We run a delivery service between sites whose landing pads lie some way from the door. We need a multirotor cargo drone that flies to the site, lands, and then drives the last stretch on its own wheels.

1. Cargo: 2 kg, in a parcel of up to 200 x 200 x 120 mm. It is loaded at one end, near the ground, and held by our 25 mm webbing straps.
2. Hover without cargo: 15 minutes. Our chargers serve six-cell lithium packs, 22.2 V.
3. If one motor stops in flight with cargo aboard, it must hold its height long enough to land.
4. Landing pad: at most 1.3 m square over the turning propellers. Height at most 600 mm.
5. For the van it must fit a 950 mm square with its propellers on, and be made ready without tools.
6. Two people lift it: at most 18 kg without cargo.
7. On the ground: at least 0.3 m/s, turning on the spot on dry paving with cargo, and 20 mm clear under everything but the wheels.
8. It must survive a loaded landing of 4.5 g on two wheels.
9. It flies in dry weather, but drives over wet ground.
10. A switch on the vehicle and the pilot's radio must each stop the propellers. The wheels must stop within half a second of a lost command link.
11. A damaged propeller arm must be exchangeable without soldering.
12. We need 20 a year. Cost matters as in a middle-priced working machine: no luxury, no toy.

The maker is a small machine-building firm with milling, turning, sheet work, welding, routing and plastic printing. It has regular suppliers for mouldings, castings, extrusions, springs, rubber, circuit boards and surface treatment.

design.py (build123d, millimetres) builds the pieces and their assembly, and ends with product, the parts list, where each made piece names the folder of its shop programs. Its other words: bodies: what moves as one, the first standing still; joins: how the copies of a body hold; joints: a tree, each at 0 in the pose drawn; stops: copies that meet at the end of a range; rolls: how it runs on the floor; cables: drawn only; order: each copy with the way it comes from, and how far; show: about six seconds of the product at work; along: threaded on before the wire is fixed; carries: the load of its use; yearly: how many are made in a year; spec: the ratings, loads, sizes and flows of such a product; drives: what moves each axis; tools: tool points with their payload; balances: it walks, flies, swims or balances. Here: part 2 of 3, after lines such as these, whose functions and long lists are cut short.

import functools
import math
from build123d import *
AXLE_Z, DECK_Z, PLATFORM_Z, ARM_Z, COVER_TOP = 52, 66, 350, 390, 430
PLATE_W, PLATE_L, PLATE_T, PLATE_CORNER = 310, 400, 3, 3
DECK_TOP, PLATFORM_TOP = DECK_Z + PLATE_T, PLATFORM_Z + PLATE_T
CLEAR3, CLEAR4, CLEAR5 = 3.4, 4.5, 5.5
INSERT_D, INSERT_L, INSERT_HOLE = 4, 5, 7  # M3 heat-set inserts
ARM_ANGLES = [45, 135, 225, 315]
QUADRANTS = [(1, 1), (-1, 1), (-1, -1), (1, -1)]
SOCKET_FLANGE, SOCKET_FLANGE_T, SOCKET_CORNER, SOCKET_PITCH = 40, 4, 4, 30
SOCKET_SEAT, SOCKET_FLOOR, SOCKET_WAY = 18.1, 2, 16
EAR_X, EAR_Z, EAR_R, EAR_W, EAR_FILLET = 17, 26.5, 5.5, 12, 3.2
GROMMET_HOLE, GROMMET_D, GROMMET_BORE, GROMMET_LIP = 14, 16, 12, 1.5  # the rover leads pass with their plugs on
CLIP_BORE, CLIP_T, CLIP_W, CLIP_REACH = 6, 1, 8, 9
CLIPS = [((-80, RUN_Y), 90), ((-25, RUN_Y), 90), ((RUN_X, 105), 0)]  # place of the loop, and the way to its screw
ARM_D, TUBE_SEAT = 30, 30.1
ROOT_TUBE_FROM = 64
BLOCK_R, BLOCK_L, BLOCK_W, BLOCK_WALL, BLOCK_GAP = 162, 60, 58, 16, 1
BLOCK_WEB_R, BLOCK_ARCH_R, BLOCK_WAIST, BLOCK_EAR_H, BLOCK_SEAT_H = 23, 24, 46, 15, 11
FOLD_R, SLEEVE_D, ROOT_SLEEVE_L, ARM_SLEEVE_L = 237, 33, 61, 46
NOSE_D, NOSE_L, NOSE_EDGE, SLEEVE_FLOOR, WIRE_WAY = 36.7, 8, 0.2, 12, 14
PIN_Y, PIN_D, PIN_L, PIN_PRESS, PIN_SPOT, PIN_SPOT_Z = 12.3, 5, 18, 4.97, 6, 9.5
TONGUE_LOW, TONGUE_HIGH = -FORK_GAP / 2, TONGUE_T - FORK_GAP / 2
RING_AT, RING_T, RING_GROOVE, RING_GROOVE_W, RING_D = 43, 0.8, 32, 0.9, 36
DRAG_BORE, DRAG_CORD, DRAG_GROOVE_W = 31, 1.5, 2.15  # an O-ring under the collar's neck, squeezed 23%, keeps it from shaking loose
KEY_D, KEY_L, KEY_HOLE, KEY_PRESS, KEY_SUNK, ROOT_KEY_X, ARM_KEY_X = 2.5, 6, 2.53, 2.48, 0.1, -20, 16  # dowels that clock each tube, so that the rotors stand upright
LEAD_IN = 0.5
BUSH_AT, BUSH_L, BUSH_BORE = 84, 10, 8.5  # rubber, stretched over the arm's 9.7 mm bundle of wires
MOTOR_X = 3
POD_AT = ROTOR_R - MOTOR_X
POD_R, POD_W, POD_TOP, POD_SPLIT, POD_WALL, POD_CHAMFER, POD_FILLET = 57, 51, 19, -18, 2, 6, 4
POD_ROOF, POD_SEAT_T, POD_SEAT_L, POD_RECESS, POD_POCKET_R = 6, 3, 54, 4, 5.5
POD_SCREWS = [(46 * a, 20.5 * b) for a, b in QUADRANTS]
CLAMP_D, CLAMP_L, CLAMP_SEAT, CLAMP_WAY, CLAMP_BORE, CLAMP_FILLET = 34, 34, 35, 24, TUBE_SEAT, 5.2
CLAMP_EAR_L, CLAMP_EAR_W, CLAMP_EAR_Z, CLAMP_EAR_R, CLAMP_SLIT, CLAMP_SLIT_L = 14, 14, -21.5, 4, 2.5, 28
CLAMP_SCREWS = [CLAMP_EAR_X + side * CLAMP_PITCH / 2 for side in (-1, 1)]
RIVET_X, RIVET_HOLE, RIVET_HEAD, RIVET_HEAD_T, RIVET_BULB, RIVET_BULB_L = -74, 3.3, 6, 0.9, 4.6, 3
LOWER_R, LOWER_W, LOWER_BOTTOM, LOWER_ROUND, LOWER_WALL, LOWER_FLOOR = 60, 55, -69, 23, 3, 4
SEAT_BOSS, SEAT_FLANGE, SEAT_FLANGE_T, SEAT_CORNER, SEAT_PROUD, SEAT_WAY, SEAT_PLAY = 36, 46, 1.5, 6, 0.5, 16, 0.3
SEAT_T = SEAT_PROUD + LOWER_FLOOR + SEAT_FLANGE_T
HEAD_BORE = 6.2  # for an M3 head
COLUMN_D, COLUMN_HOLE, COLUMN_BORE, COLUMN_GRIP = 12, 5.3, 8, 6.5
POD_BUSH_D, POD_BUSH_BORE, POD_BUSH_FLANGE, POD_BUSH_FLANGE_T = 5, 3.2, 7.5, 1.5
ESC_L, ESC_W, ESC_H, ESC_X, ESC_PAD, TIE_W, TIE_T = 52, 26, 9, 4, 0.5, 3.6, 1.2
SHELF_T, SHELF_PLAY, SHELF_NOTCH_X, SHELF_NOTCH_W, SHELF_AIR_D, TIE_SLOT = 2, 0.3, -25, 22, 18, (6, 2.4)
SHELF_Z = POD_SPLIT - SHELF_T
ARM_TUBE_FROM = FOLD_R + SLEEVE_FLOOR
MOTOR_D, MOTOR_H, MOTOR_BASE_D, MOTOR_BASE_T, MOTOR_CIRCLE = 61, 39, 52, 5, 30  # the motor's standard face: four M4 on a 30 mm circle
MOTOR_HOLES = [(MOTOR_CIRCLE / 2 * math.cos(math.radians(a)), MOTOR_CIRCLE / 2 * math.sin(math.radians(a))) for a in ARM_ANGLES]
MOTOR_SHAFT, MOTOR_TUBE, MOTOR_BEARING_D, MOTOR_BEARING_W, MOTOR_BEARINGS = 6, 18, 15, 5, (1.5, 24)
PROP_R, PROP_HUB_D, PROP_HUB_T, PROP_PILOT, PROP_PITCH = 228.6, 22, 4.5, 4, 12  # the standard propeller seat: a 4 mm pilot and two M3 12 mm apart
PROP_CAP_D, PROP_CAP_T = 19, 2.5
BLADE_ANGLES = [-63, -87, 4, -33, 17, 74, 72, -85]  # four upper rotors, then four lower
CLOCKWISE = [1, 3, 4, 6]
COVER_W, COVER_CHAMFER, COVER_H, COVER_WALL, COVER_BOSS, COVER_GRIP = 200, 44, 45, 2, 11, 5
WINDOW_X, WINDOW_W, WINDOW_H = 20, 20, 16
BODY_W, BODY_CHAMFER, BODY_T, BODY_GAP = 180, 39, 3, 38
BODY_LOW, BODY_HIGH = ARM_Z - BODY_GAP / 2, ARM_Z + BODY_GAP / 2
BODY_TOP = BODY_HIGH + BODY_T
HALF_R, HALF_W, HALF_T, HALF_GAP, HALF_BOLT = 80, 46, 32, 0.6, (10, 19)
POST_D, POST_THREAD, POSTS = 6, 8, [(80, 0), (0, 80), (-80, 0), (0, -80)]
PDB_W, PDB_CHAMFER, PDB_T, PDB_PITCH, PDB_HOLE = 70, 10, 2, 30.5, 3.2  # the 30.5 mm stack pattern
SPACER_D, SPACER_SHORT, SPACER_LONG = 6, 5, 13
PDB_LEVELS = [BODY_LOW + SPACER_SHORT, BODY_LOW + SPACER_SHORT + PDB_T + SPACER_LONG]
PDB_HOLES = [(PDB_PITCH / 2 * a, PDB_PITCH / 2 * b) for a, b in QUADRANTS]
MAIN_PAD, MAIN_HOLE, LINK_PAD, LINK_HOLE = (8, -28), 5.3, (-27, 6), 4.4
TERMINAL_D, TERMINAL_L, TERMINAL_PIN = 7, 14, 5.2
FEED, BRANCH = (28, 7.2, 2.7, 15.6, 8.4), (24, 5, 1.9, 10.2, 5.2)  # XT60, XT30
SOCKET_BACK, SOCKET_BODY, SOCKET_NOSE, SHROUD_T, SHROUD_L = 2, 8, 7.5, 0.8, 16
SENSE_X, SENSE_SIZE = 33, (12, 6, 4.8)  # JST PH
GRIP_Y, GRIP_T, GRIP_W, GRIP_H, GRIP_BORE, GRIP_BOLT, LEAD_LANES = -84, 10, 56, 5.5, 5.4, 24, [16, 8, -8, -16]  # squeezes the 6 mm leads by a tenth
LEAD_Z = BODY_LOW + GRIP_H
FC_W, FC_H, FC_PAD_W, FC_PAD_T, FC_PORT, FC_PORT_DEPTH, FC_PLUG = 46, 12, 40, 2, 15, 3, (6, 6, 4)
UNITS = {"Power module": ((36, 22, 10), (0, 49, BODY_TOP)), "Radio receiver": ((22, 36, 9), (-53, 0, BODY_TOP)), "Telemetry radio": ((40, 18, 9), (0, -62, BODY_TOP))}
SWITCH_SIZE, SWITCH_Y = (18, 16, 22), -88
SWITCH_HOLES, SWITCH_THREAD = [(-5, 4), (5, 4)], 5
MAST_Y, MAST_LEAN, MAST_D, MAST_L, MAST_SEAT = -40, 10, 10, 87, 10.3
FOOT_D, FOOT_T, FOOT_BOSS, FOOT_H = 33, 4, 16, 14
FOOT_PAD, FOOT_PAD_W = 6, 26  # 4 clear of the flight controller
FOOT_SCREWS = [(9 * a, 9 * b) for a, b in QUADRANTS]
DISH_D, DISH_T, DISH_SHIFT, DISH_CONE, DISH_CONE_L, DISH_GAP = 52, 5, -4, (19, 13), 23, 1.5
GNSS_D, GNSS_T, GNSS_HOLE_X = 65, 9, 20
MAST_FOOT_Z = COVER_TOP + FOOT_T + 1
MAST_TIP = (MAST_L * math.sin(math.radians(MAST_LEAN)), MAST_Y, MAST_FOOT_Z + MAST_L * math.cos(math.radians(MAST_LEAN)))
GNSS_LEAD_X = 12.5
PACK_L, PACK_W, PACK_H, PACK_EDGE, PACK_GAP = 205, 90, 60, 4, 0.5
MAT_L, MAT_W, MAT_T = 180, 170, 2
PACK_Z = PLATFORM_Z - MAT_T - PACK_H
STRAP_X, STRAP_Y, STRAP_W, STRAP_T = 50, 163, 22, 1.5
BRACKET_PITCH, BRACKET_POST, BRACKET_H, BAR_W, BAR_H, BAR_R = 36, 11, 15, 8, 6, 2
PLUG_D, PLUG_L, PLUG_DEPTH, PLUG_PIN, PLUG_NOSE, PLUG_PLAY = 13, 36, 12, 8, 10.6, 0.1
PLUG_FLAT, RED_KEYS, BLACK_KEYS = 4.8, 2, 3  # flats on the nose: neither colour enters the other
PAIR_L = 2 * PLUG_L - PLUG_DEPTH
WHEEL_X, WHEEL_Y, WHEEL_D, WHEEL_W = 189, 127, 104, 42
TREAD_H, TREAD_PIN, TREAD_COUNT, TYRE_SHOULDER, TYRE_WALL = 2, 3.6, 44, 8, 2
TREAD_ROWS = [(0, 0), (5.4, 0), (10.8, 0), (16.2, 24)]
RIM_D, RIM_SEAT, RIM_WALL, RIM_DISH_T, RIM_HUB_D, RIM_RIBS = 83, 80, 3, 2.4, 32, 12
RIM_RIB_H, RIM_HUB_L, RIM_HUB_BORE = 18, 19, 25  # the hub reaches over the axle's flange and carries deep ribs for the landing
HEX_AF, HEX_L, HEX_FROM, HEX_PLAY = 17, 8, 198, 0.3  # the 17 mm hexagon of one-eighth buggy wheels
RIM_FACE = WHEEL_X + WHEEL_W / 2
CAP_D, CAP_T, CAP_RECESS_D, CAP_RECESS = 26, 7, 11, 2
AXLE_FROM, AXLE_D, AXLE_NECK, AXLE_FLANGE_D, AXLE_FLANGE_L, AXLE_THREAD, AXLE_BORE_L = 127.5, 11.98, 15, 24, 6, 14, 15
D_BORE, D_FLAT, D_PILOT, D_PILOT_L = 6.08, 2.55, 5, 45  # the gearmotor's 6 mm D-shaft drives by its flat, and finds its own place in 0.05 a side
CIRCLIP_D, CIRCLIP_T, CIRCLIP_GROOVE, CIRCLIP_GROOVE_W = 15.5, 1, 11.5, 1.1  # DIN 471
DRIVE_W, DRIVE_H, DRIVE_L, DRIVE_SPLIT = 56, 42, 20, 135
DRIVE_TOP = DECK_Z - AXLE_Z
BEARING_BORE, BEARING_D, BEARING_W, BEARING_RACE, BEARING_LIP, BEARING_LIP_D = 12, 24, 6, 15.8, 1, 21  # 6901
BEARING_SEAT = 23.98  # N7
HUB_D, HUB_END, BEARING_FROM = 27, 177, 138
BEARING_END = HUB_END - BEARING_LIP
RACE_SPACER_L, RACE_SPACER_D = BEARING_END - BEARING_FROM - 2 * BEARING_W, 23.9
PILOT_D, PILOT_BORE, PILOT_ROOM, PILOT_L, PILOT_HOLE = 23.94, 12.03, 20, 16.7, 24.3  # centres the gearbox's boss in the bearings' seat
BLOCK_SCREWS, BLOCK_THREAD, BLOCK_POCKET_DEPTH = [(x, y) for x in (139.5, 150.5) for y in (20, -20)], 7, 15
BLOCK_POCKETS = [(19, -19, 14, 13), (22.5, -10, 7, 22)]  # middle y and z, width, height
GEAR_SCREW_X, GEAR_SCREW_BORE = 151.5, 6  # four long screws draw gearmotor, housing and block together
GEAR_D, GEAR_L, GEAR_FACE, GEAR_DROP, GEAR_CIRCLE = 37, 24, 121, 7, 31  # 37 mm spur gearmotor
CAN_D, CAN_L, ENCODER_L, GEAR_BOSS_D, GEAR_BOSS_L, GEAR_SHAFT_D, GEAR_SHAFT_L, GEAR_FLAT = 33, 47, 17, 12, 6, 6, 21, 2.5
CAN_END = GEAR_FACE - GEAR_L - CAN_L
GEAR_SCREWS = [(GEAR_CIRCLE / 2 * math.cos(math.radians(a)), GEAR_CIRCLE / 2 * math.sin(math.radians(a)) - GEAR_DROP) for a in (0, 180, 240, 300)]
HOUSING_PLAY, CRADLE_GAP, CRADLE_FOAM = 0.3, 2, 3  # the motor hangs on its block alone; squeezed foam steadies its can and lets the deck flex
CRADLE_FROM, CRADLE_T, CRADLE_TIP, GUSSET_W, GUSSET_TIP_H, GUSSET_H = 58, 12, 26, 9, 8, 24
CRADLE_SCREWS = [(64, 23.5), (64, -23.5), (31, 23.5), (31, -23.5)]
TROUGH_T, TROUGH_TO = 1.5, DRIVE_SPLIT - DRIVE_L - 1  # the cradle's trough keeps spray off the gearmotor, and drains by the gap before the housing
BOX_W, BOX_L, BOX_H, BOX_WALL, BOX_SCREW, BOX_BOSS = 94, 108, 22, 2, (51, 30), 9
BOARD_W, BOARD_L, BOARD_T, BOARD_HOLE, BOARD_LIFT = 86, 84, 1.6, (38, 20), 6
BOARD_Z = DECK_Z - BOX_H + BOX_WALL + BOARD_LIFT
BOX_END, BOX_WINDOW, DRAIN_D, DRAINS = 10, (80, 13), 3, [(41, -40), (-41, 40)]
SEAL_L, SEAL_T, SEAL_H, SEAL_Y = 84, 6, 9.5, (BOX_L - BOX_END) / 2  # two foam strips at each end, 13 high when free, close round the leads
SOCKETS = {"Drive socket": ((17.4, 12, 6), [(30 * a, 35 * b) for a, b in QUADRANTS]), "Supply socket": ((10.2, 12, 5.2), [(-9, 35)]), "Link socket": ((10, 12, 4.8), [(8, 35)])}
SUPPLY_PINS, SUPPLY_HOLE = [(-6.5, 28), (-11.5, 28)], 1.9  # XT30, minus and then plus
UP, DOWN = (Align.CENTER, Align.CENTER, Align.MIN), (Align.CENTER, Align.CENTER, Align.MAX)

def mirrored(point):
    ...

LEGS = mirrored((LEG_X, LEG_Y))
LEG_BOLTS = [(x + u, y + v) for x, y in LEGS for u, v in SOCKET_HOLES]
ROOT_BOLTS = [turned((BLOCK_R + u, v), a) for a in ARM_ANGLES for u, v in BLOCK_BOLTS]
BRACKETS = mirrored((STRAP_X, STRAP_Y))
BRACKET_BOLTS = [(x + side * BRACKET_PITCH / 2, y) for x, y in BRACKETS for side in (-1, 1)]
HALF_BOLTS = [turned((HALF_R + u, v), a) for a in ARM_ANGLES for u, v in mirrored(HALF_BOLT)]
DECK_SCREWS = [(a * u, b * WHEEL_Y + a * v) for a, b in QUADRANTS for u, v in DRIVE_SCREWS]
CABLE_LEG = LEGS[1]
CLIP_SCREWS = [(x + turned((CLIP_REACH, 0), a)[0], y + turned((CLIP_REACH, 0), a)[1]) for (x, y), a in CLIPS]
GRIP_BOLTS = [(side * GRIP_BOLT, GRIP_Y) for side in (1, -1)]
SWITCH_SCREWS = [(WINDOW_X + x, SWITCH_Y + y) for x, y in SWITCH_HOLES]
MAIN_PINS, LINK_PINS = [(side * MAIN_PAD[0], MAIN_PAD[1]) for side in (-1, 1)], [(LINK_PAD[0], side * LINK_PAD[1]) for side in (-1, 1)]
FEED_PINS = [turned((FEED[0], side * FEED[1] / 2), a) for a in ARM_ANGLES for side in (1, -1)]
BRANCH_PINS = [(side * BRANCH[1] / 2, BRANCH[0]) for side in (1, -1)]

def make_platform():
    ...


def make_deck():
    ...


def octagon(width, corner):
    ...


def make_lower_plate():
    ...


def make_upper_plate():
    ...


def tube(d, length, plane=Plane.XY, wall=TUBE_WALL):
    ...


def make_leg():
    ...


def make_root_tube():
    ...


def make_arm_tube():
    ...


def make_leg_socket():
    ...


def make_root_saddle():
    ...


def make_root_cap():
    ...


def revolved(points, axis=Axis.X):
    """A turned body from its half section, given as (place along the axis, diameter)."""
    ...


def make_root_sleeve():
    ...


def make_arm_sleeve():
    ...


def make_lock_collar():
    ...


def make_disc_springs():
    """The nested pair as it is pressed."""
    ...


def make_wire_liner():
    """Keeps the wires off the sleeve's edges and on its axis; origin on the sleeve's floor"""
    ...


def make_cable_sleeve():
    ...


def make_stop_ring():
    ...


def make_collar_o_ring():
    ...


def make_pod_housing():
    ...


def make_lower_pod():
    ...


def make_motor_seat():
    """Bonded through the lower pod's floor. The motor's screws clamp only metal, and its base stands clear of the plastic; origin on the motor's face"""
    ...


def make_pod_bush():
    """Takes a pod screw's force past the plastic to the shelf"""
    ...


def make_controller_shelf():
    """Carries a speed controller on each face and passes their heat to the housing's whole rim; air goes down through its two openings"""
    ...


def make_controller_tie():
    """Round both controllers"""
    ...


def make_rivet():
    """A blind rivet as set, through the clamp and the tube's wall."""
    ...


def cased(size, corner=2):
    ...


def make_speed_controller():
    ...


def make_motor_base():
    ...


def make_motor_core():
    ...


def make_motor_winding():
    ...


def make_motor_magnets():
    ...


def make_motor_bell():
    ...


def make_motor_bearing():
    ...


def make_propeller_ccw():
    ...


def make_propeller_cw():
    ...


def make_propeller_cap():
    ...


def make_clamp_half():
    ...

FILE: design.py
def make_standoff():
    with BuildPart() as part:
        Cylinder(POST_D / 2, BODY_GAP, align=UP)
        with Locations(Pos(0, 0, BODY_GAP), Rot(180, 0, 0)):
            CounterBoreHole(1.25, 1.5, POST_THREAD, POST_THREAD + 2)
    return part.part


def make_short_spacer():
    return tube(SPACER_D, SPACER_SHORT, wall=(SPACER_D - PDB_HOLE) / 2)


def make_long_spacer():
    return tube(SPACER_D, SPACER_LONG, wall=(SPACER_D - PDB_HOLE) / 2)


def make_power_board():
    with BuildPart() as part:
        with BuildSketch():
            add(octagon(PDB_W, PDB_CHAMFER))
            with Locations(*PDB_HOLES):
                Circle(PDB_HOLE / 2, mode=Mode.SUBTRACT)
            for pins, hole in ((MAIN_PINS, MAIN_HOLE), (LINK_PINS, LINK_HOLE), (FEED_PINS, FEED[2]), (BRANCH_PINS, BRANCH[2])):
                with Locations(*pins):
                    Circle(hole / 2, mode=Mode.SUBTRACT)
        extrude(amount=PDB_T)
    return part.part


def make_lead_terminal():
    """Crimped on a main lead, which leaves along the board; origin where its pin enters the board"""
    with BuildPart() as part:
        with Locations((0, TERMINAL_D / 2)):
            Box(TERMINAL_D, TERMINAL_L + TERMINAL_D / 2, TERMINAL_D, align=(Align.CENTER, Align.MAX, Align.MIN))
        fillet(part.edges().filter_by(Axis.Y).group_by(Axis.Z)[-1], 3)
        Cylinder(TERMINAL_PIN / 2, PDB_T, align=DOWN)
    return part.part


def keyed_section(kind, wall=0):
    """A two-pole connector's outline; two bevels on the minus side key it."""
    width, height = kind[3] - 2 * wall, kind[4] - 2 * wall
    with BuildSketch(mode=Mode.PRIVATE) as sketch:
        with Locations((0, kind[4] / 2)):
            Rectangle(width, height)
        chamfer(sketch.vertices().group_by(Axis.X)[0 if kind == FEED else -1], height / 4)
    return sketch.sketch


def board_socket(kind):
    """Origin on the board, between its pins; x points to the plug"""
    with BuildPart() as part:
        with BuildSketch(Plane.YZ.offset(-SOCKET_BACK)):
            add(keyed_section(kind))
        extrude(amount=SOCKET_BACK + SOCKET_BODY)
        with BuildSketch(Plane.YZ.offset(SOCKET_BODY)):
            add(keyed_section(kind, SHROUD_T))
        extrude(amount=SOCKET_NOSE)
    return part.part


def lead_plug(kind):
    """Origin as its socket's"""
    with BuildPart() as part:
        with BuildSketch(Plane.YZ.offset(SOCKET_BODY)):
            add(keyed_section(kind))
        extrude(amount=SHROUD_L)
        add(board_socket(kind), mode=Mode.SUBTRACT)
    return part.part


def make_cord_grip():
    """One of two like halves that are bolted shut on the four main leads; origin in the joint between them"""
    with BuildPart() as part:
        with BuildSketch():
            RectangleRounded(GRIP_W, GRIP_T, 2)
            with GridLocations(2 * GRIP_BOLT, 0, 2, 1):
                Circle(CLEAR3 / 2, mode=Mode.SUBTRACT)
            with Locations((0, POSTS[3][1] - GRIP_Y)):
                Circle(POST_D / 2 + 0.4, mode=Mode.SUBTRACT)
        extrude(amount=GRIP_H)
        with BuildSketch(Plane.XZ):
            with Locations(*[(x, 0) for x in LEAD_LANES]):
                Circle(GRIP_BORE / 2)
        extrude(amount=GRIP_T, both=True, mode=Mode.SUBTRACT)
    return part.part


def make_cover():
    """Origin in the middle of its top face."""
    with BuildPart() as part:
        extrude(octagon(COVER_W, COVER_CHAMFER), amount=-COVER_H)
        chamfer(part.edges().group_by(Axis.Z)[-1], 0.6)
        with BuildSketch(Plane.XY.offset(-COVER_WALL)):
            add(octagon(COVER_W, COVER_CHAMFER))
            offset(amount=-COVER_WALL)
        extrude(amount=-COVER_H, mode=Mode.SUBTRACT)
        with Locations(*POSTS):
            Cylinder(COVER_BOSS / 2, COVER_TOP - BODY_TOP, align=DOWN)
            CounterBoreHole(CLEAR3 / 2, HEAD_BORE / 2, COVER_TOP - BODY_TOP - COVER_GRIP)
        with Locations((0, MAST_Y)):
            Box(FOOT_PAD_W, FOOT_PAD_W, FOOT_PAD, align=DOWN)
            with Locations(*FOOT_SCREWS):
                Hole(INSERT_D / 2)
            with Locations((GNSS_HOLE_X, 0)):
                Hole(3)
        for angle in ARM_ANGLES:  # arches over the root tubes
            with BuildSketch(Plane.YZ.rotated((0, 0, angle))):
                with Locations((0, ARM_Z - COVER_TOP - ARM_D / 2)):
                    SlotCenterToCenter(ARM_D, ARM_D + 1.5, rotation=90)
            extrude(amount=COVER_W, mode=Mode.SUBTRACT)
        with BuildSketch(Plane.XZ.offset(COVER_W / 2)):  # window for the arming switch
            with Locations((WINDOW_X, -COVER_H)):
                RectangleRounded(WINDOW_W, 2 * WINDOW_H, 4)
        extrude(amount=-2 * COVER_WALL, mode=Mode.SUBTRACT)
    return part.part


# The ports of the eight speed controllers' signal leads, two at each corner; x points out of the case
FC_PORTS = [Rot(0, 0, a + 45 * side) * Pos(FC_W / 2, -side * FC_PORT, FC_H / 2 - FC_PLUG[2] / 2) for a in ARM_ANGLES for side in (1, -1)]


def make_signal_plug():
    with BuildPart() as part:
        with Locations((-FC_PORT_DEPTH, 0)):
            Box(*FC_PLUG, align=(Align.MIN, Align.CENTER, Align.MIN))
        chamfer(part.edges().filter_by(Axis.X).group_by(Axis.Z)[-1], 0.8)
    return part.part


def make_flight_controller():
    with BuildPart() as part:
        add(cased((FC_W, FC_W, FC_H), 4))
        chamfer(part.edges().group_by(Axis.Z)[-1], 1.5)
        with Locations(*FC_PORTS):
            add(make_signal_plug(), mode=Mode.SUBTRACT)
    return part.part


def make_damping_pad():
    return cased((FC_PAD_W, FC_PAD_W, FC_PAD_T), 3)


def make_arming_switch():
    with BuildPart() as part:
        add(cased(SWITCH_SIZE))
        with BuildSketch(Plane.XZ.offset(SWITCH_SIZE[1] / 2)):
            with Locations((0, 7)):
                Circle(4)
        extrude(amount=1)
        with Locations(*[(x, y, SWITCH_SIZE[2]) for x, y in SWITCH_HOLES]):
            Hole(1.5, SWITCH_THREAD + 1)
    return part.part


def make_mast_foot():
    with BuildPart() as part:
        Cylinder(FOOT_D / 2, FOOT_T, align=UP)
        with Locations(Pos(0, 0, MAST_FOOT_Z - COVER_TOP) * Rot(0, MAST_LEAN, 0)):
            with Locations((0, 0, -2.5)):
                Cylinder(FOOT_BOSS / 2, FOOT_H, align=UP)
            Cylinder(MAST_SEAT / 2, FOOT_H, align=UP, mode=Mode.SUBTRACT)
        with Locations(*FOOT_SCREWS):
            Hole(CLEAR3 / 2)
    return part.part


def make_mast_dish():
    """Origin at the rod's tip; the dish stands level on the leaning rod."""
    with BuildPart() as part:
        with Locations(Rot(0, MAST_LEAN, 0) * Pos(0, 0, DISH_GAP + 2.5)):
            Cone(DISH_CONE[1] / 2, DISH_CONE[0] / 2, DISH_CONE_L + DISH_T, align=DOWN)
        with Locations((DISH_SHIFT, 0, DISH_GAP)):
            Cylinder(DISH_D / 2, DISH_T, align=UP)
        chamfer(part.edges().filter_by(GeomType.CIRCLE).filter_by(lambda e: abs(e.radius - DISH_D / 2) < 0.01).sort_by(Axis.Z)[0], 3)
        with Locations(Rot(0, MAST_LEAN, 0)):
            Cylinder(MAST_SEAT / 2, 2 * DISH_CONE_L, align=DOWN, mode=Mode.SUBTRACT)
        with Locations((GNSS_LEAD_X, 0)):
            Hole(2)
    return part.part


def make_gnss_receiver():
    with BuildPart() as part:
        Cylinder(GNSS_D / 2, GNSS_T, align=UP)
        fillet(part.edges().filter_by(GeomType.CIRCLE), 2)
    return part.part


# ======== Packs

def make_pack():
    with BuildPart() as part:
        Box(PACK_L, PACK_W, PACK_H, align=UP)
        fillet(part.edges(), PACK_EDGE)
    return part.part


def make_pack_mat():
    return cased((MAT_L, MAT_W, MAT_T), 6)


def make_strap_bracket():
    """Origin on the platform's underside."""
    with BuildPart() as part:
        with BuildSketch(Plane.YZ):
            with Locations((0, BAR_H / 2 - BRACKET_H)):
                RectangleRounded(BAR_W, BAR_H, BAR_R)
        extrude(amount=BRACKET_PITCH / 2, both=True)
        with BuildSketch():
            with GridLocations(BRACKET_PITCH, 0, 2, 1):
                RectangleRounded(BRACKET_POST, BRACKET_POST, 2)
        extrude(amount=-BRACKET_H)
        with GridLocations(BRACKET_PITCH, 0, 2, 1):
            Hole(CLEAR3 / 2)
    return part.part


def make_strap():
    """Looped round a bar at each end and drawn tight under both packs."""
    bar_z, edge = PLATFORM_Z - BRACKET_H + BAR_H / 2, PACK_W + PACK_GAP / 2 - PACK_EDGE
    pulleys = [((side * edge, PACK_Z + PACK_EDGE), PACK_EDGE) for side in (1, -1)]
    pulleys += [((side * (STRAP_Y + BAR_W / 2 - BAR_R), bar_z - BAR_H / 2 + BAR_R), BAR_R) for side in (1, -1)]
    with BuildSketch(mode=Mode.PRIVATE) as hull:
        with BuildLine():
            Polyline(*[pulleys[i][0] for i in (0, 2, 3, 1)], close=True)
        make_face()
    with BuildPart() as part:
        with BuildSketch(Plane.YZ):
            for extra, mode in ((STRAP_T, Mode.ADD), (0, Mode.SUBTRACT)):
                add(offset(hull.sketch, PACK_EDGE + extra, mode=Mode.PRIVATE), mode=mode)
            with Locations((0, bar_z - 1)):
                Rectangle(3 * STRAP_Y, BRACKET_H, align=(Align.CENTER, Align.MIN), mode=Mode.SUBTRACT)
            with Locations((STRAP_Y, bar_z), (-STRAP_Y, bar_z)):
                RectangleRounded(BAR_W + 2 * STRAP_T + 2, BAR_H + 2 * STRAP_T + 2, BAR_R + STRAP_T + 1)
                RectangleRounded(BAR_W, BAR_H, BAR_R, mode=Mode.SUBTRACT)
        extrude(amount=STRAP_W / 2, both=True)
    return part.part


def nose_section(keys, play=0):
    with BuildSketch(mode=Mode.PRIVATE) as sketch:
        Circle((PLUG_NOSE + play) / 2)
        with PolarLocations(PLUG_FLAT + play / 2, keys):
            Rectangle(PLUG_D, PLUG_D, align=(Align.MIN, Align.CENTER), mode=Mode.SUBTRACT)
        Circle(PLUG_PIN / 2, mode=Mode.SUBTRACT)
    return sketch.sketch


def plug(keys):
    """The half of a single-pole connector with the shrouded pin: the vehicle's plus and the pack's minus. Its lead enters at the origin."""
    with BuildPart() as part:
        add(revolved([(0, 0), (0, 8), (8, PLUG_D), (22, PLUG_D), (22, PLUG_D - 0.6), (PLUG_L, PLUG_D - 0.6), (PLUG_L, PLUG_PIN + 1), (PLUG_L - 1, PLUG_PIN + 1), (PLUG_L - 1, 0)], Axis.Z))
        with BuildSketch(Plane.XY.offset(PLUG_L)):
            add(nose_section(keys, PLUG_PLAY))
        extrude(amount=-PLUG_DEPTH, mode=Mode.SUBTRACT)
    return part.part


def socket(keys):
    """The other half: the pack's plus and the vehicle's minus."""
    floor = PLUG_L - PLUG_DEPTH
    with BuildPart() as part:
        add(revolved([(0, 0), (0, 8), (8, PLUG_D), (floor, PLUG_D), (floor, 0)], Axis.Z))
        with BuildSketch(Plane.XY.offset(floor)):
            add(nose_section(keys))
        extrude(amount=PLUG_DEPTH)
    return part.part


def make_lead_clip():
    """A P-clip; origin on the deck's underside, over its loop"""
    outer = CLIP_BORE / 2 + CLIP_T
    with BuildPart() as part:
        with BuildSketch(Plane.XZ):
            with Locations((0, -outer)):
                Circle(outer)
            Rectangle(CLIP_REACH + CLIP_W / 2, 2 * CLIP_T, align=(Align.MIN, Align.MAX))
            with Locations((0, -outer)):
                Circle(CLIP_BORE / 2, mode=Mode.SUBTRACT)
        extrude(amount=CLIP_W / 2, both=True)
        with Locations((CLIP_REACH, 0)):
            Hole(CLEAR3 / 2)
    return part.part


def make_grommet():
    low, high = -GROMMET_LIP, PLATE_T + GROMMET_LIP
    return revolved([(low, GROMMET_BORE), (low, GROMMET_D), (0, GROMMET_D), (0, GROMMET_HOLE), (PLATE_T, GROMMET_HOLE), (PLATE_T, GROMMET_D), (high, GROMMET_D), (high, GROMMET_BORE)], Axis.Z)


# ======== Wheel drives

def drive_face(play=0):
    with BuildSketch(mode=Mode.PRIVATE) as sketch:
        with Locations((0, DRIVE_TOP - play)):
            Rectangle(DRIVE_W, DRIVE_H - play, align=(Align.CENTER, Align.MAX))
        fillet(sketch.vertices().group_by(Axis.Y)[0], 3)
    return sketch.sketch


def block_pockets():
    with BuildSketch(mode=Mode.PRIVATE) as sketch:
        for y, z, width, height in BLOCK_POCKETS:
            with Locations((y, z), (-y, z)):
                RectangleRounded(width, height, 3.4)
    return sketch.sketch


def make_bearing_block():
    """Two ball bearings take the landing loads past the gearbox."""
    with BuildPart() as part:
        with BuildSketch(Plane.YZ.offset(DRIVE_SPLIT)):
            add(drive_face())
        extrude(amount=DRIVE_L)
        with BuildSketch(Plane.YZ.offset(DRIVE_SPLIT + DRIVE_L)):
            Circle(HUB_D / 2)
        extrude(amount=HUB_END - DRIVE_SPLIT - DRIVE_L)
        with BuildSketch(Plane.YZ.offset(DRIVE_SPLIT)):
            add(block_pockets())
        extrude(amount=BLOCK_POCKET_DEPTH, mode=Mode.SUBTRACT)
        add(revolved([(DRIVE_SPLIT, 0), (DRIVE_SPLIT, BEARING_D + 0.8), (DRIVE_SPLIT + 0.4, BEARING_SEAT), (BEARING_END, BEARING_SEAT), (BEARING_END, BEARING_LIP_D),
                      (HUB_END, BEARING_LIP_D), (HUB_END, 0)]), mode=Mode.SUBTRACT)
        with Locations(Plane.YZ.offset(DRIVE_SPLIT + DRIVE_L)):
            with Locations(*GEAR_SCREWS):
                CounterBoreHole(CLEAR3 / 2, GEAR_SCREW_BORE / 2, DRIVE_SPLIT + DRIVE_L - GEAR_SCREW_X)
        with Locations(*[(x, y, DRIVE_TOP) for x, y in BLOCK_SCREWS]):
            CounterBoreHole(1.25, 1.5, BLOCK_THREAD, BLOCK_THREAD + 2)
    return part.part


def make_race_spacer():
    return tube(RACE_SPACER_D, RACE_SPACER_L, wall=(RACE_SPACER_D - BEARING_LIP_D) / 2)


PILOT_STEP = PILOT_L - (BEARING_FROM - GEAR_FACE - GEAR_BOSS_L)
PILOT_OUTSIDE = [(PILOT_L, PILOT_D - 2 * LEAD_IN), (PILOT_L - LEAD_IN, PILOT_D), (0, PILOT_D)]
PILOT_INSIDE = [(0, PILOT_BORE + 2 * LEAD_IN), (LEAD_IN, PILOT_BORE), (PILOT_STEP, PILOT_BORE), (PILOT_STEP, PILOT_ROOM), (PILOT_L, PILOT_ROOM)]


def make_pilot_ring():
    """Origin at the gearbox's end"""
    return revolved(PILOT_OUTSIDE + PILOT_INSIDE, Axis.Z)


def make_motor_housing():
    with BuildPart() as part:
        with BuildSketch(Plane.YZ.offset(DRIVE_SPLIT)):
            add(drive_face(HOUSING_PLAY))
            Circle(PILOT_HOLE / 2, mode=Mode.SUBTRACT)
            with Locations(*GEAR_SCREWS):
                Circle(CLEAR3 / 2, mode=Mode.SUBTRACT)
        extrude(amount=-DRIVE_L)
        with BuildSketch(Plane.YZ.offset(GEAR_FACE)):
            with Locations((0, -GEAR_DROP)):
                Circle(GEAR_D / 2 + HOUSING_PLAY)
        extrude(amount=-DRIVE_L, mode=Mode.SUBTRACT)
    return part.part


def make_motor_cradle():
    with BuildPart() as part:
        with BuildSketch(Plane.YZ.offset(CRADLE_FROM)):
            add(drive_face())
            with Locations((0, -GEAR_DROP)):
                Circle(CAN_D / 2 + CRADLE_GAP, mode=Mode.SUBTRACT)
        extrude(amount=CRADLE_T)
        with BuildSketch(Plane.YZ.offset(CRADLE_TIP)):  # the trough, closed above by the deck
            add(drive_face())
            with Locations((0, DRIVE_TOP - DRIVE_H + TROUGH_T)):
                RectangleRounded(DRIVE_W - 2 * TROUGH_T, 2 * DRIVE_H, TROUGH_T, align=(Align.CENTER, Align.MIN), mode=Mode.SUBTRACT)
        extrude(amount=TROUGH_TO - CRADLE_TIP)
        for y in (DRIVE_W / 2, GUSSET_W - DRIVE_W / 2):
            with BuildSketch(Plane.XZ.offset(-y)):
                with BuildLine():
                    Polyline((CRADLE_FROM, DRIVE_TOP - GUSSET_H), (CRADLE_FROM, DRIVE_TOP), (CRADLE_TIP, DRIVE_TOP), (CRADLE_TIP, DRIVE_TOP - GUSSET_TIP_H),
                             (CRADLE_FROM - GUSSET_H + GUSSET_TIP_H, DRIVE_TOP - GUSSET_TIP_H))
                    RadiusArc((CRADLE_FROM - GUSSET_H + GUSSET_TIP_H, DRIVE_TOP - GUSSET_TIP_H), (CRADLE_FROM, DRIVE_TOP - GUSSET_H), GUSSET_H - GUSSET_TIP_H + 2)
                make_face()
            extrude(amount=GUSSET_W, dir=(0, -1, 0))
        with Locations(*[(x, y, DRIVE_TOP) for x, y in CRADLE_SCREWS]):
            Hole(INSERT_D / 2, INSERT_HOLE - 0.5)
    return part.part


def make_gearmotor():
    with BuildPart() as part:
        with Locations((0, 0, -GEAR_DROP)):
            add(revolved([(GEAR_FACE, 0), (GEAR_FACE, GEAR_D), (GEAR_FACE - GEAR_L, GEAR_D), (GEAR_FACE - GEAR_L, CAN_D), (CAN_END, CAN_D), (CAN_END, 0)]))
        add(tube(GEAR_BOSS_D, GEAR_BOSS_L, Plane.YZ.offset(GEAR_FACE), (GEAR_BOSS_D - GEAR_SHAFT_D) / 2 - 0.02))
        with Locations(Plane.YZ.offset(GEAR_FACE)):
            Hole(GEAR_SHAFT_D / 2 + 0.02, GEAR_BOSS_L)
            with Locations((0, -GEAR_DROP)):
                with PolarLocations(GEAR_CIRCLE / 2, 6):
                    Hole(1.5, 5.5)
        with Locations(*[(CRADLE_FROM + CRADLE_T + 12, side * CAN_D / 2, -GEAR_DROP) for side in (1, -1)]):  # cooling slots of the can
            Box(10, 3, 3, mode=Mode.SUBTRACT)
    return part.part


def make_encoder():
    return revolved([(0, 0), (0, CAN_D - 1), (2 - ENCODER_L, CAN_D - 1), (-ENCODER_L, CAN_D - 5), (-ENCODER_L, 0)])


def make_gearmotor_shaft():
    with BuildPart() as part:
        with BuildSketch(Plane.YZ.offset(GEAR_FACE - GEAR_BOSS_L)):
            Circle(GEAR_SHAFT_D / 2 - 0.01)
        extrude(amount=GEAR_BOSS_L + GEAR_SHAFT_L)
        with Locations((AXLE_FROM, 0, -GEAR_FLAT)):
            Box(GEAR_SHAFT_L, GEAR_SHAFT_D, 1, align=(Align.MIN, Align.CENTER, Align.MAX), mode=Mode.SUBTRACT)
    return part.part


AXLE_END = HEX_FROM + HEX_L
AXLE_OUTSIDE = [(AXLE_FROM, AXLE_D - 1), (AXLE_FROM + LEAD_IN, AXLE_D), (BEARING_END, AXLE_D), (BEARING_END, AXLE_NECK), (HEX_FROM - AXLE_FLANGE_L - 4.5, AXLE_NECK),
                (HEX_FROM - AXLE_FLANGE_L, AXLE_FLANGE_D), (HEX_FROM, AXLE_FLANGE_D), (HEX_FROM, HEX_AF + 2.4), (AXLE_END - 1, HEX_AF + 2.4), (AXLE_END, HEX_AF + 0.4)]


def d_bore():
    with BuildSketch(mode=Mode.PRIVATE) as sketch:
        Circle(D_BORE / 2)
        with Locations((0, -D_FLAT)):
            Rectangle(D_BORE, D_BORE, align=(Align.CENTER, Align.MAX), mode=Mode.SUBTRACT)
    return sketch.sketch


def make_axle():
    """Drilled right through, so that the broach's chips have a way out"""
    with BuildPart() as part:
        add(revolved([(AXLE_FROM, 0), *AXLE_OUTSIDE, (AXLE_END, 0)]))
        with BuildSketch(Plane.YZ.offset(HEX_FROM)):
            Circle(AXLE_FLANGE_D)
            RegularPolygon(HEX_AF / 2, 6, major_radius=False, mode=Mode.SUBTRACT)
        extrude(amount=HEX_L, mode=Mode.SUBTRACT)
        with Locations(Pos(AXLE_END, 0, 0) * Rot(0, 90, 0)):
            CounterBoreHole(2.1, 2.5, AXLE_THREAD)
        with Locations(Pos(AXLE_FROM, 0, 0) * Rot(0, -90, 0)):
            Hole(D_PILOT / 2, D_PILOT_L)
        with BuildSketch(Plane.YZ.offset(AXLE_FROM)):
            add(d_bore())
        extrude(amount=AXLE_BORE_L, mode=Mode.SUBTRACT)
        add(tube(AXLE_D + 2, -CIRCLIP_GROOVE_W, Plane.YZ.offset(BEARING_FROM), (AXLE_D + 2 - CIRCLIP_GROOVE) / 2), mode=Mode.SUBTRACT)
    return part.part


def make_circlip():
    with BuildPart() as part:
        add(tube(CIRCLIP_D, CIRCLIP_T, wall=(CIRCLIP_D - CIRCLIP_GROOVE) / 2))
        Box(CIRCLIP_D, 2, 3 * CIRCLIP_T, align=(Align.MIN, Align.CENTER, Align.CENTER), mode=Mode.SUBTRACT)
    return part.part


def make_rim():
    """Origin in its outer face; z points inboard."""
    hub = RIM_FACE - HEX_FROM
    with BuildPart() as part:
        add(revolved([(0, CLEAR5), (0, RIM_D - 1), (0.5, RIM_D), (TYRE_WALL, RIM_D), (TYRE_WALL, RIM_SEAT), (WHEEL_W, RIM_SEAT), (WHEEL_W, RIM_SEAT - 2 * RIM_WALL),
                      (RIM_DISH_T, RIM_SEAT - 2 * RIM_WALL), (RIM_DISH_T, RIM_HUB_D), (RIM_HUB_L, RIM_HUB_D), (RIM_HUB_L, RIM_HUB_BORE), (hub, RIM_HUB_BORE), (hub, CLEAR5)], Axis.Z))
        with BuildSketch():
            with PolarLocations(RIM_SEAT / 4 + RIM_HUB_D / 4 - 1, RIM_RIBS):
                Rectangle(RIM_SEAT / 2 - RIM_HUB_D / 2, RIM_WALL)
        extrude(amount=RIM_RIB_H)
        with BuildSketch(Plane.XY.offset(hub)):
            RegularPolygon((HEX_AF + HEX_PLAY) / 2, 6, major_radius=False, rotation=30)
        extrude(amount=-HEX_L - 0.4, mode=Mode.SUBTRACT)
    return part.part


def make_tyre():
    """A pin tyre; origin as the rim's."""
    crown = WHEEL_D / 2 - TREAD_H
    with BuildPart() as part:
        with BuildSketch(Plane.XZ) as section:
            with Locations((RIM_SEAT / 2, 0)):
                Rectangle(crown - RIM_SEAT / 2, WHEEL_W, align=Align.MIN)
            fillet(section.vertices().group_by(Axis.X)[-1], TYRE_SHOULDER)
            with Locations((RIM_SEAT / 2, 0)):
                Rectangle((RIM_D - RIM_SEAT) / 2, TYRE_WALL, align=Align.MIN, mode=Mode.SUBTRACT)
            add(tyre_room(), mode=Mode.SUBTRACT)
        revolve(axis=Axis.Z)
        pins = []
        for row, (aside, lean) in enumerate(TREAD_ROWS):
            for side in {1, -1 if aside else 1}:
                foot = Pos(crown - TYRE_SHOULDER * (1 - math.cos(math.radians(lean))), 0, WHEEL_W / 2 + side * aside) * Rot(0, 90 - side * lean, 0) * Pos(0, 0, -0.8)
                pins += [Rot(0, 0, (i + row / 2) * 360 / TREAD_COUNT) * foot for i in range(TREAD_COUNT)]
        with Locations(*pins):
            Box(TREAD_PIN, TREAD_PIN, TREAD_H + 0.8, align=UP)
    return part.part


def tyre_room():
    with BuildSketch(mode=Mode.PRIVATE) as sketch:
        with Locations((RIM_SEAT / 2, WHEEL_W / 2)):
            Rectangle(WHEEL_D / 2 - TREAD_H - TYRE_WALL - RIM_SEAT / 2, WHEEL_W - 4 * TYRE_WALL, align=(Align.MIN, Align.CENTER))
        fillet(sketch.vertices().group_by(Axis.X)[-1], TYRE_SHOULDER - 2 * TYRE_WALL)
    return sketch.sketch


def make_tyre_foam():
    with BuildPart() as part:
        with BuildSketch(Plane.XZ):
            add(tyre_room())
        revolve(axis=Axis.Z)
    return part.part


WHEEL_CAP_OUTSIDE = [(CAP_T, CAP_D - 3), (CAP_T - 1.5, CAP_D), (0, CAP_D)]


def make_wheel_cap():
    return revolved(WHEEL_CAP_OUTSIDE + [(0, CLEAR5), (CAP_T - CAP_RECESS, CLEAR5), (CAP_T - CAP_RECESS, CAP_RECESS_D), (CAP_T, CAP_RECESS_D)], Axis.Z)


def make_rover_box():
    """Origin on the deck's underside"""
    with BuildPart() as part:
        with BuildSketch():
            RectangleRounded(BOX_W, BOX_L, 4)
            with Locations(*mirrored(BOX_SCREW)):
                RectangleRounded(BOX_BOSS + 2, BOX_BOSS, 2)
        extrude(amount=-BOX_H)
        with BuildSketch():
            RectangleRounded(BOX_W - 2 * BOX_WALL, BOX_L - 2 * BOX_END, 2)
        extrude(amount=BOX_WALL - BOX_H, mode=Mode.SUBTRACT)
        Box(BOX_WINDOW[0], 2 * BOX_L, BOX_WINDOW[1], align=DOWN, mode=Mode.SUBTRACT)
        with GridLocations(0, 2 * SEAL_Y, 1, 2):
            Box(SEAL_L, SEAL_T, 2 * SEAL_H, align=DOWN, mode=Mode.SUBTRACT)
        with Locations(*DRAINS):
            Hole(DRAIN_D / 2)
        with Locations(*[(x, y, BOARD_Z - DECK_Z) for x, y in mirrored(BOARD_HOLE)]):
            Cylinder(4, BOARD_LIFT, align=DOWN)
            Hole(INSERT_D / 2, BOARD_LIFT + 0.5)
        with Locations(*mirrored(BOX_SCREW)):
            Hole(INSERT_D / 2, INSERT_HOLE)
    return part.part


def make_entry_seal():
    with BuildPart() as part:
        Box(SEAL_L, SEAL_T, SEAL_H, align=DOWN)
    return part.part


def make_rover_board():
    with BuildPart() as part:
        with BuildSketch():
            Rectangle(BOARD_W, BOARD_L)
            with Locations(*mirrored(BOARD_HOLE)):
                Circle(PDB_HOLE / 2, mode=Mode.SUBTRACT)
            with Locations(*SUPPLY_PINS):
                Circle(SUPPLY_HOLE / 2, mode=Mode.SUBTRACT)
        extrude(amount=BOARD_T)
    return part.part

# ======== Standard parts

def screw(d, length, head, height, key, button):
    crown = [(0.15 * height, head), (0.4 * height, 0.91 * head), (0.75 * height, 0.7 * head), (height, 0.45 * head)] if button else [(0.9 * height, head), (height, 0.9 * head)]
    with BuildPart() as part:
        add(revolved([(-length, 0), (-length, 0.77 * d), (0.12 * d - length, d), (0, d), (0, head), *crown, (height, 0)], Axis.Z))
        with BuildSketch(Plane.XY.offset(height)):
            RegularPolygon(key / 2, 6, major_radius=False)
        extrude(amount=-0.55 * height, mode=Mode.SUBTRACT)
    return part.part


def cap_screw(d, length):
    return screw(d, length, {3: 5.5, 4: 7}[d], d, {3: 2.5, 4: 3}[d], False)


def button_screw(d, length):
    return screw(d, length, 1.9 * d, 0.55 * d, {3: 2, 4: 2.5, 5: 3}[d], True)


def lock_nut(d):
    flats, height = {3: 5.5, 4: 7}[d], d + 1
    with BuildPart() as part:
        with BuildSketch():
            RegularPolygon(flats / 2, 6, major_radius=False)
        extrude(amount=0.8 * d)
        with Locations((0, 0, 0.8 * d)):
            Cone(0.47 * flats, 0.4 * flats, height - 0.8 * d, align=UP)
        Hole(d / 2)
    return part.part


def dowel(d, length):
    return revolved([(0, 0), (0, 0.8 * d), (0.1 * d, d), (length - 0.1 * d, d), (length, 0.8 * d), (length, 0)], Axis.Z)


def make_insert():
    return tube(INSERT_D, INSERT_L, Plane.XY.offset(-INSERT_L), 0.5)


def make_outer_ring():
    return tube(BEARING_D, BEARING_W, wall=(BEARING_D - BEARING_RACE) / 2 - 0.05)


def make_inner_ring():
    return tube(BEARING_RACE, BEARING_W, wall=(BEARING_RACE - BEARING_BORE) / 2)


# ======== Where each copy stands

FLIP, OUTWARD, INWARD = Rot(180, 0, 0), Rot(0, 90, 0), Rot(0, -90, 0)
ARMS = [Rot(0, 0, a) * Pos(0, 0, ARM_Z) for a in ARM_ANGLES]
FOLDS = [arm * Pos(FOLD_R, 0, 0) for arm in ARMS]
PODS = [arm * Pos(POD_AT, 0, 0) for arm in ARMS]
MOTORS = [pod * Pos(MOTOR_X, 0, POD_TOP) for pod in PODS] + [pod * Pos(MOTOR_X, 0, LOWER_BOTTOM - SEAT_PROUD) * FLIP for pod in PODS]
BELLS = [Pos(motor.position) * Rot(0, 0, angle) * (FLIP if r > 3 else Location()) for r, (motor, angle) in enumerate(zip(MOTORS, BLADE_ANGLES))]
PROPS = [bell * Pos(0, 0, MOTOR_H) * (Pos(0, 0, PROP_HUB_T) * FLIP if r > 3 else Location()) for r, bell in enumerate(BELLS)]
ESC_SEATS = [pod * Pos(ESC_X, 0, POD_SPLIT) for pod in PODS] + [pod * Pos(ESC_X, 0, SHELF_Z) * FLIP for pod in PODS]
DRIVES = [Pos(0, b * WHEEL_Y, AXLE_Z) * Rot(0, 0, 90 - 90 * a) for a, b in QUADRANTS]
LEG_SOCKETS = [Pos(x, y, DECK_TOP) * Rot(0, 0, 0 if x > 0 else 180) for x, y in LEGS] + [Pos(x, y, PLATFORM_Z) * Rot(0, 0, 0 if x > 0 else 180) * FLIP for x, y in LEGS]
EARS = [(socket * Pos(EAR_X, 0, EAR_Z)).position for socket in LEG_SOCKETS]
RACES = [BEARING_FROM, BEARING_END - BEARING_W]
PDB_TOPS = [z + PDB_T for z in PDB_LEVELS]
FEEDS = [Rot(0, 0, a) * Pos(FEED[0], 0, z) for z in PDB_TOPS for a in ARM_ANGLES]
BRANCHES = [Rot(0, 0, 90) * Pos(BRANCH[0], 0, z) for z in PDB_TOPS]

# The pulled red plugs, the mated black pairs and the packs' balance plugs: where the lead enters, and the way they point
RED_PLUGS = [((-168, -75, 223), (-0.1, 0, -1)), ((-182, 95, 289), (-0.62, 0.45, -0.64)), ((-62, -138, 199), (-0.72, -0.5, -0.3)), ((-38, -20, 242), (-1, 0, 0))]
BLACK_PLUGS = [((-72, -80, 238), (1, 0, -0.17)), ((-95, 30, 268), (0.91, -0.33, -0.26))]
BALANCE_PLUGS = [((-126, -88, 311), (-0.6, -0.2, -0.77)), ((-124, 14, 311), (-0.6, 0, -0.8))]

PLACES = {
    "Deck": [Pos(0, 0, DECK_Z)],
    "Platform": [Pos(0, 0, PLATFORM_Z)],
    "Leg": [Pos(x, y, DECK_TOP + SOCKET_FLOOR) for x, y in LEGS],
    "Leg socket": LEG_SOCKETS,
    "Flange bolt": [Pos(x, y, z) * FLIP for z in (DECK_Z, PLATFORM_Z - SOCKET_FLANGE_T) for x, y in LEG_BOLTS],
    "Flange nut": [Pos(x, y, z) for z in (DECK_TOP + SOCKET_FLANGE_T, PLATFORM_TOP) for x, y in LEG_BOLTS],
    "Socket screw": [Pos(ear) * Rot(90, 0, 0) * Pos(0, 0, EAR_W / 2) for ear in EARS],
    "Socket nut": [Pos(ear) * Rot(-90, 0, 0) * Pos(0, 0, EAR_W / 2) * Rot(0, 0, 30) for ear in EARS],
    "Grommet": [Pos(*CABLE_LEG, z) for z in (DECK_Z, PLATFORM_Z)],
    "Lead clip": [Pos(*at, DECK_Z) * Rot(0, 0, a) for at, a in CLIPS],
    "Clip screw": [Pos(x, y, DECK_TOP) for x, y in CLIP_SCREWS],
    "Clip nut": [Pos(x, y, DECK_Z - 2 * CLIP_T) * FLIP for x, y in CLIP_SCREWS],
    "Root saddle": [arm * Pos(BLOCK_R, 0, 0) for arm in ARMS],
    "Root cap": [arm * Pos(BLOCK_R, 0, 0) for arm in ARMS],
    "Root bolt": [Pos(x, y, ARM_Z + BLOCK_SEAT_H) for x, y in ROOT_BOLTS],
    "Root nut": [Pos(x, y, PLATFORM_Z) * FLIP for x, y in ROOT_BOLTS],
    "Root tube": [arm * Pos(ROOT_TUBE_FROM, 0, 0) for arm in ARMS],
    "Cable sleeve": [arm * Pos(BUSH_AT, 0, 0) * OUTWARD for arm in ARMS],
    "Root sleeve": FOLDS,
    "Arm sleeve": FOLDS,
    "Lock collar": FOLDS,
    "Stop ring": [fold * Pos(RING_AT, 0, 0) * OUTWARD for fold in FOLDS],
    "Collar O-ring": [fold * Pos(NOSE_L + DRAG_GROOVE_W / 2, 0, 0) * OUTWARD for fold in FOLDS],
    "Hinge pin": [fold * Pos(0, PIN_Y, -PIN_L / 2) for fold in FOLDS],
    "Disc springs": [fold * Pos(0, PIN_Y, TONGUE_HIGH) for fold in FOLDS],
    "Wire liner": [fold * Pos(way * SLEEVE_FLOOR, 0, 0) * turn for fold in FOLDS for way, turn in ((-1, OUTWARD), (1, INWARD))],
    "Sleeve dowel": [fold * Pos(x, 0, KEY_SUNK - SLEEVE_D / 2) for fold in FOLDS for x in (ROOT_KEY_X, ARM_KEY_X)],
    "Arm tube": [arm * Pos(ARM_TUBE_FROM, 0, 0) for arm in ARMS],
    "Pod housing": PODS,
    "Pod rivet": [pod * Pos(RIVET_X, side * CLAMP_D / 2, 0) * Rot(-90 * side, 0, 0) for pod in PODS for side in (1, -1)],
    "Pod clamp screw": [pod * Pos(x, CLAMP_EAR_W / 2, CLAMP_EAR_Z) * Rot(-90, 0, 0) for pod in PODS for x in CLAMP_SCREWS],
    "Lower pod": PODS,
    "Motor seat": [motor * FLIP for motor in MOTORS[4:]],
    "Pod bush": [pod * Pos(x, y, SHELF_Z - COLUMN_GRIP) for pod in PODS for x, y in POD_SCREWS],
    "Pod screw": [pod * Pos(x, y, SHELF_Z - COLUMN_GRIP - POD_BUSH_FLANGE_T) * FLIP for pod in PODS for x, y in POD_SCREWS],
    "Controller shelf": [pod * Pos(0, 0, SHELF_Z) for pod in PODS],
    "Controller tie": [pod * Pos(ESC_X, 0, SHELF_Z + SHELF_T / 2) for pod in PODS],
    "Thermal pad": ESC_SEATS,
    "Speed controller": [seat * Pos(0, 0, ESC_PAD) for seat in ESC_SEATS],
    "Motor base": MOTORS,
    "Motor core": MOTORS,
    "Motor winding": MOTORS,
    "Motor bearing": [motor * Pos(0, 0, z) for motor in MOTORS for z in MOTOR_BEARINGS],
    "Motor bell": BELLS,
    "Motor magnets": BELLS,
    "Motor screw": [motor * Pos(x, y, -POD_SEAT_T) * FLIP for motor in MOTORS[:4] for x, y in MOTOR_HOLES],
    "Seat screw": [motor * Pos(x, y, -SEAT_T) * FLIP for motor in MOTORS[4:] for x, y in MOTOR_HOLES],
    "Propeller CW": [PROPS[r] for r in CLOCKWISE],
    "Propeller CCW": [PROPS[r] for r in range(8) if r not in CLOCKWISE],
    "Propeller cap": [bell * Pos(0, 0, MOTOR_H + PROP_HUB_T) for bell in BELLS],
    "Propeller screw": [bell * Pos(side * PROP_PITCH / 2, 0, MOTOR_H + PROP_HUB_T + PROP_CAP_T) for bell in BELLS for side in (1, -1)],
    "Lower plate": [Pos(0, 0, BODY_LOW - BODY_T)],
    "Upper plate": [Pos(0, 0, BODY_HIGH)],
    "Clamp half": [arm * Pos(HALF_R, 0, 0) * turn for turn in (FLIP, Location()) for arm in ARMS],
    "Root dowel": [arm * Pos(HALF_R, 0, KEY_SUNK - BODY_GAP / 2) for arm in ARMS],
    "Body bolt": [Pos(x, y, BODY_TOP) for x, y in HALF_BOLTS],
    "Body nut": [Pos(x, y, BODY_LOW - BODY_T) * FLIP for x, y in HALF_BOLTS],
    "Standoff": [Pos(x, y, BODY_LOW) for x, y in POSTS],
    "Standoff screw": [Pos(x, y, BODY_LOW - BODY_T) * FLIP for x, y in POSTS],
    "Power board": [Pos(0, 0, z) for z in PDB_LEVELS],
    "Short spacer": [Pos(x, y, BODY_LOW) for x, y in PDB_HOLES],
    "Long spacer": [Pos(x, y, PDB_LEVELS[0] + PDB_T) for x, y in PDB_HOLES],
    "Stack bolt": [Pos(x, y, PDB_LEVELS[1] + PDB_T) for x, y in PDB_HOLES],
    "Stack nut": [Pos(x, y, BODY_LOW - BODY_T) * FLIP for x, y in PDB_HOLES],
    "Lead terminal": [Pos(x, y, z) for z in PDB_TOPS for x, y in MAIN_PINS],
    "Feed socket": FEEDS,
    "Feed plug": FEEDS,
    "Branch socket": BRANCHES,
    "Branch plug": BRANCHES,
    "Sense socket": [Pos(SENSE_X, 0, z) for z in PDB_TOPS],
    "Cord grip": [Pos(0, GRIP_Y, LEAD_Z) * Rot(0, angle, 0) for angle in (180, 0)],
    "Grip bolt": [Pos(x, y, LEAD_Z + GRIP_H) for x, y in GRIP_BOLTS],
    "Grip nut": [Pos(x, y, BODY_LOW - BODY_T) * FLIP for x, y in GRIP_BOLTS],
    "Damping pad": [Pos(0, 0, BODY_TOP)],
    "Flight controller": [Pos(0, 0, BODY_TOP + FC_PAD_T)],
    "Signal plug": [Pos(0, 0, BODY_TOP + FC_PAD_T) * port for port in FC_PORTS],
    **{name: [Pos(at)] for name, (_, at) in UNITS.items()},
    "Arming switch": [Pos(WINDOW_X, SWITCH_Y, BODY_HIGH - SWITCH_SIZE[2])],
    "Switch screw": [Pos(x, y, BODY_TOP) for x, y in SWITCH_SCREWS],
    "Cover": [Pos(0, 0, COVER_TOP)],
    "Cover screw": [Pos(x, y, BODY_TOP + COVER_GRIP) for x, y in POSTS],
    "Cover insert": [Pos(x, y + MAST_Y, COVER_TOP) for x, y in FOOT_SCREWS],
    "Mast foot": [Pos(0, MAST_Y, COVER_TOP)],
    "Mast screw": [Pos(x, y + MAST_Y, COVER_TOP + FOOT_T) for x, y in FOOT_SCREWS],
    "Mast rod": [Pos(0, MAST_Y, MAST_FOOT_Z) * Rot(0, MAST_LEAN, 0)],
    "Mast dish": [Pos(MAST_TIP)],
    "GNSS receiver": [Pos(MAST_TIP) * Pos(DISH_SHIFT, 0, DISH_GAP + DISH_T)],
    "Strap bracket": [Pos(x, y, PLATFORM_Z) for x, y in BRACKETS],
    "Bracket bolt": [Pos(x, y, PLATFORM_Z - BRACKET_H) * FLIP for x, y in BRACKET_BOLTS],
    "Bracket nut": [Pos(x, y, PLATFORM_TOP) for x, y in BRACKET_BOLTS],
    "Pack mat": [Pos(0, 0, PLATFORM_Z - MAT_T)],
    "Pack": [Pos(0, side * (PACK_W + PACK_GAP) / 2, PACK_Z) for side in (-1, 1)],
    "Strap": [Pos(side * STRAP_X, 0, 0) for side in (-1, 1)],
    "Red socket": [Plane(at, z_dir=way).location for at, way in RED_PLUGS[:2]],
    "Red plug": [Plane(at, z_dir=way).location for at, way in RED_PLUGS[2:]],
    "Black plug": [Plane(at, z_dir=way).location for at, way in BLACK_PLUGS],
    "Black socket": [Plane(at, z_dir=way).location * Pos(0, 0, PAIR_L) * FLIP for at, way in BLACK_PLUGS],
    "Balance plug": [Plane(at, z_dir=way).location for at, way in BALANCE_PLUGS],
    "Bearing block": DRIVES,
    "Motor housing": DRIVES,
    "Motor cradle": DRIVES,
    "Cradle foam": [drive * Pos(CRADLE_FROM, 0, -GEAR_DROP) * OUTWARD for drive in DRIVES],
    "Pilot ring": [drive * Pos(BEARING_FROM - PILOT_L, 0, 0) * OUTWARD for drive in DRIVES],
    "Gearmotor": DRIVES,
    "Gearmotor shaft": DRIVES,
    "Encoder": [drive * Pos(CAN_END, 0, -GEAR_DROP) for drive in DRIVES],
    "Gearmotor screw": [drive * Pos(GEAR_SCREW_X, y, z) * OUTWARD for drive in DRIVES for y, z in GEAR_SCREWS],
    "Drive insert": [drive * Pos(x, y, DRIVE_TOP) for drive in DRIVES for x, y in CRADLE_SCREWS],
    "Deck screw": [Pos(x, y, DECK_TOP) for x, y in DECK_SCREWS],
    "Outer ring": [drive * Pos(x, 0, 0) * OUTWARD for drive in DRIVES for x in RACES],
    "Inner ring": [drive * Pos(x, 0, 0) * OUTWARD for drive in DRIVES for x in RACES],
    "Race spacer": [drive * Pos(BEARING_FROM + BEARING_W, 0, 0) * OUTWARD for drive in DRIVES],
    "Axle": DRIVES,
    "Circlip": [drive * Pos(BEARING_FROM, 0, 0) * INWARD for drive in DRIVES],
    "Rim": [drive * Pos(RIM_FACE, 0, 0) * INWARD for drive in DRIVES],
    "Tyre": [drive * Pos(RIM_FACE, 0, 0) * INWARD for drive in DRIVES],
    "Tyre foam": [drive * Pos(RIM_FACE, 0, 0) * INWARD for drive in DRIVES],
    "Wheel cap": [drive * Pos(RIM_FACE, 0, 0) * OUTWARD for drive in DRIVES],
    "Wheel screw": [drive * Pos(RIM_FACE + CAP_T - CAP_RECESS, 0, 0) * OUTWARD for drive in DRIVES],
    "Rover box": [Pos(0, 0, DECK_Z)],
    "Entry seal": [Pos(0, side * SEAL_Y, z) for z in (DECK_Z - SEAL_H, DECK_Z) for side in (1, -1)],
    "Box insert": [Pos(x, y, DECK_Z) for x, y in mirrored(BOX_SCREW)] + [Pos(x, y, BOARD_Z) for x, y in mirrored(BOARD_HOLE)],
    "Box screw": [Pos(x, y, DECK_TOP) for x, y in mirrored(BOX_SCREW)],
    "Rover board": [Pos(0, 0, BOARD_Z)],
    "Board screw": [Pos(x, y, BOARD_Z + BOARD_T) for x, y in mirrored(BOARD_HOLE)],
    **{name: [Pos(x, y, BOARD_Z + BOARD_T) for x, y in places] for name, (_, places) in SOCKETS.items()},
}


def copies(name, shape):
    return [place * shape for place in PLACES[name]]


if __name__ == "__main__":
    assembly = Compound(children=[
        *copies("Deck", make_deck()),  # Deck
        *copies("Platform", make_platform()),  # Platform
        *copies("Leg", make_leg()),  # Leg
        *copies("Leg socket", make_leg_socket()),  # Leg socket
        *copies("Flange bolt", button_screw(4, 20)),  # Flange bolt
        *copies("Flange nut", lock_nut(4)),  # Flange nut
        *copies("Socket screw", cap_screw(4, 20)),  # Socket screw
        *copies("Socket nut", lock_nut(4)),  # Socket nut
        *copies("Grommet", make_grommet()),  # Grommet
        *copies("Lead clip", make_lead_clip()),  # Lead clip
        *copies("Clip screw", button_screw(3, 10)),  # Clip screw
        *copies("Clip nut", lock_nut(3)),  # Clip nut
        *copies("Root saddle", make_root_saddle()),  # Root saddle
        *copies("Root cap", make_root_cap()),  # Root cap
        *copies("Root bolt", cap_screw(4, 60)),  # Root bolt
        *copies("Root nut", lock_nut(4)),  # Root nut
        *copies("Root tube", make_root_tube()),  # Root tube
        *copies("Cable sleeve", make_cable_sleeve()),  # Cable sleeve
        *copies("Root sleeve", make_root_sleeve()),  # Root sleeve
        *copies("Arm sleeve", make_arm_sleeve()),  # Arm sleeve
        *copies("Lock collar", make_lock_collar()),  # Lock collar
        *copies("Stop ring", make_stop_ring()),  # Stop ring
        *copies("Collar O-ring", make_collar_o_ring()),  # Collar O-ring
        *copies("Hinge pin", dowel(PIN_D, PIN_L)),  # Hinge pin
        *copies("Disc springs", make_disc_springs()),  # Disc springs
        *copies("Wire liner", make_wire_liner()),  # Wire liner
        *copies("Sleeve dowel", dowel(KEY_D, KEY_L)),  # Sleeve dowel
        *copies("Arm tube", make_arm_tube()),  # Arm tube
        *copies("Pod housing", make_pod_housing()),  # Pod housing
        *copies("Pod rivet", make_rivet()),  # Pod rivet
        *copies("Pod clamp screw", button_screw(3, 16)),  # Pod clamp screw
        *copies("Lower pod", make_lower_pod()),  # Lower pod
        *copies("Motor seat", make_motor_seat()),  # Motor seat
        *copies("Pod bush", make_pod_bush()),  # Pod bush
        *copies("Pod screw", cap_screw(3, 16)),  # Pod screw
        *copies("Controller shelf", make_controller_shelf()),  # Controller shelf
        *copies("Controller tie", make_controller_tie()),  # Controller tie
        *copies("Thermal pad", cased((ESC_L, ESC_W, ESC_PAD))),  # Thermal pad
        *copies("Speed controller", make_speed_controller()),  # Speed controller
        *copies("Motor base", make_motor_base()),  # Motor base
        *copies("Motor core", make_motor_core()),  # Motor core
        *copies("Motor winding", make_motor_winding()),  # Motor winding
        *copies("Motor bearing", make_motor_bearing()),  # Motor bearing
        *copies("Motor bell", make_motor_bell()),  # Motor bell
        *copies("Motor magnets", make_motor_magnets()),  # Motor magnets
        *copies("Motor screw", button_screw(4, 8)),  # Motor screw
        *copies("Seat screw", button_screw(4, 10)),  # Seat screw
        *copies("Propeller CW", make_propeller_cw()),  # Propeller CW
        *copies("Propeller CCW", make_propeller_ccw()),  # Propeller CCW
        *copies("Propeller cap", make_propeller_cap()),  # Propeller cap
        *copies("Propeller screw", button_screw(3, 12)),  # Propeller screw
        *copies("Lower plate", make_lower_plate()),  # Lower plate
        *copies("Upper plate", make_upper_plate()),  # Upper plate
        *copies("Clamp half", make_clamp_half()),  # Clamp half
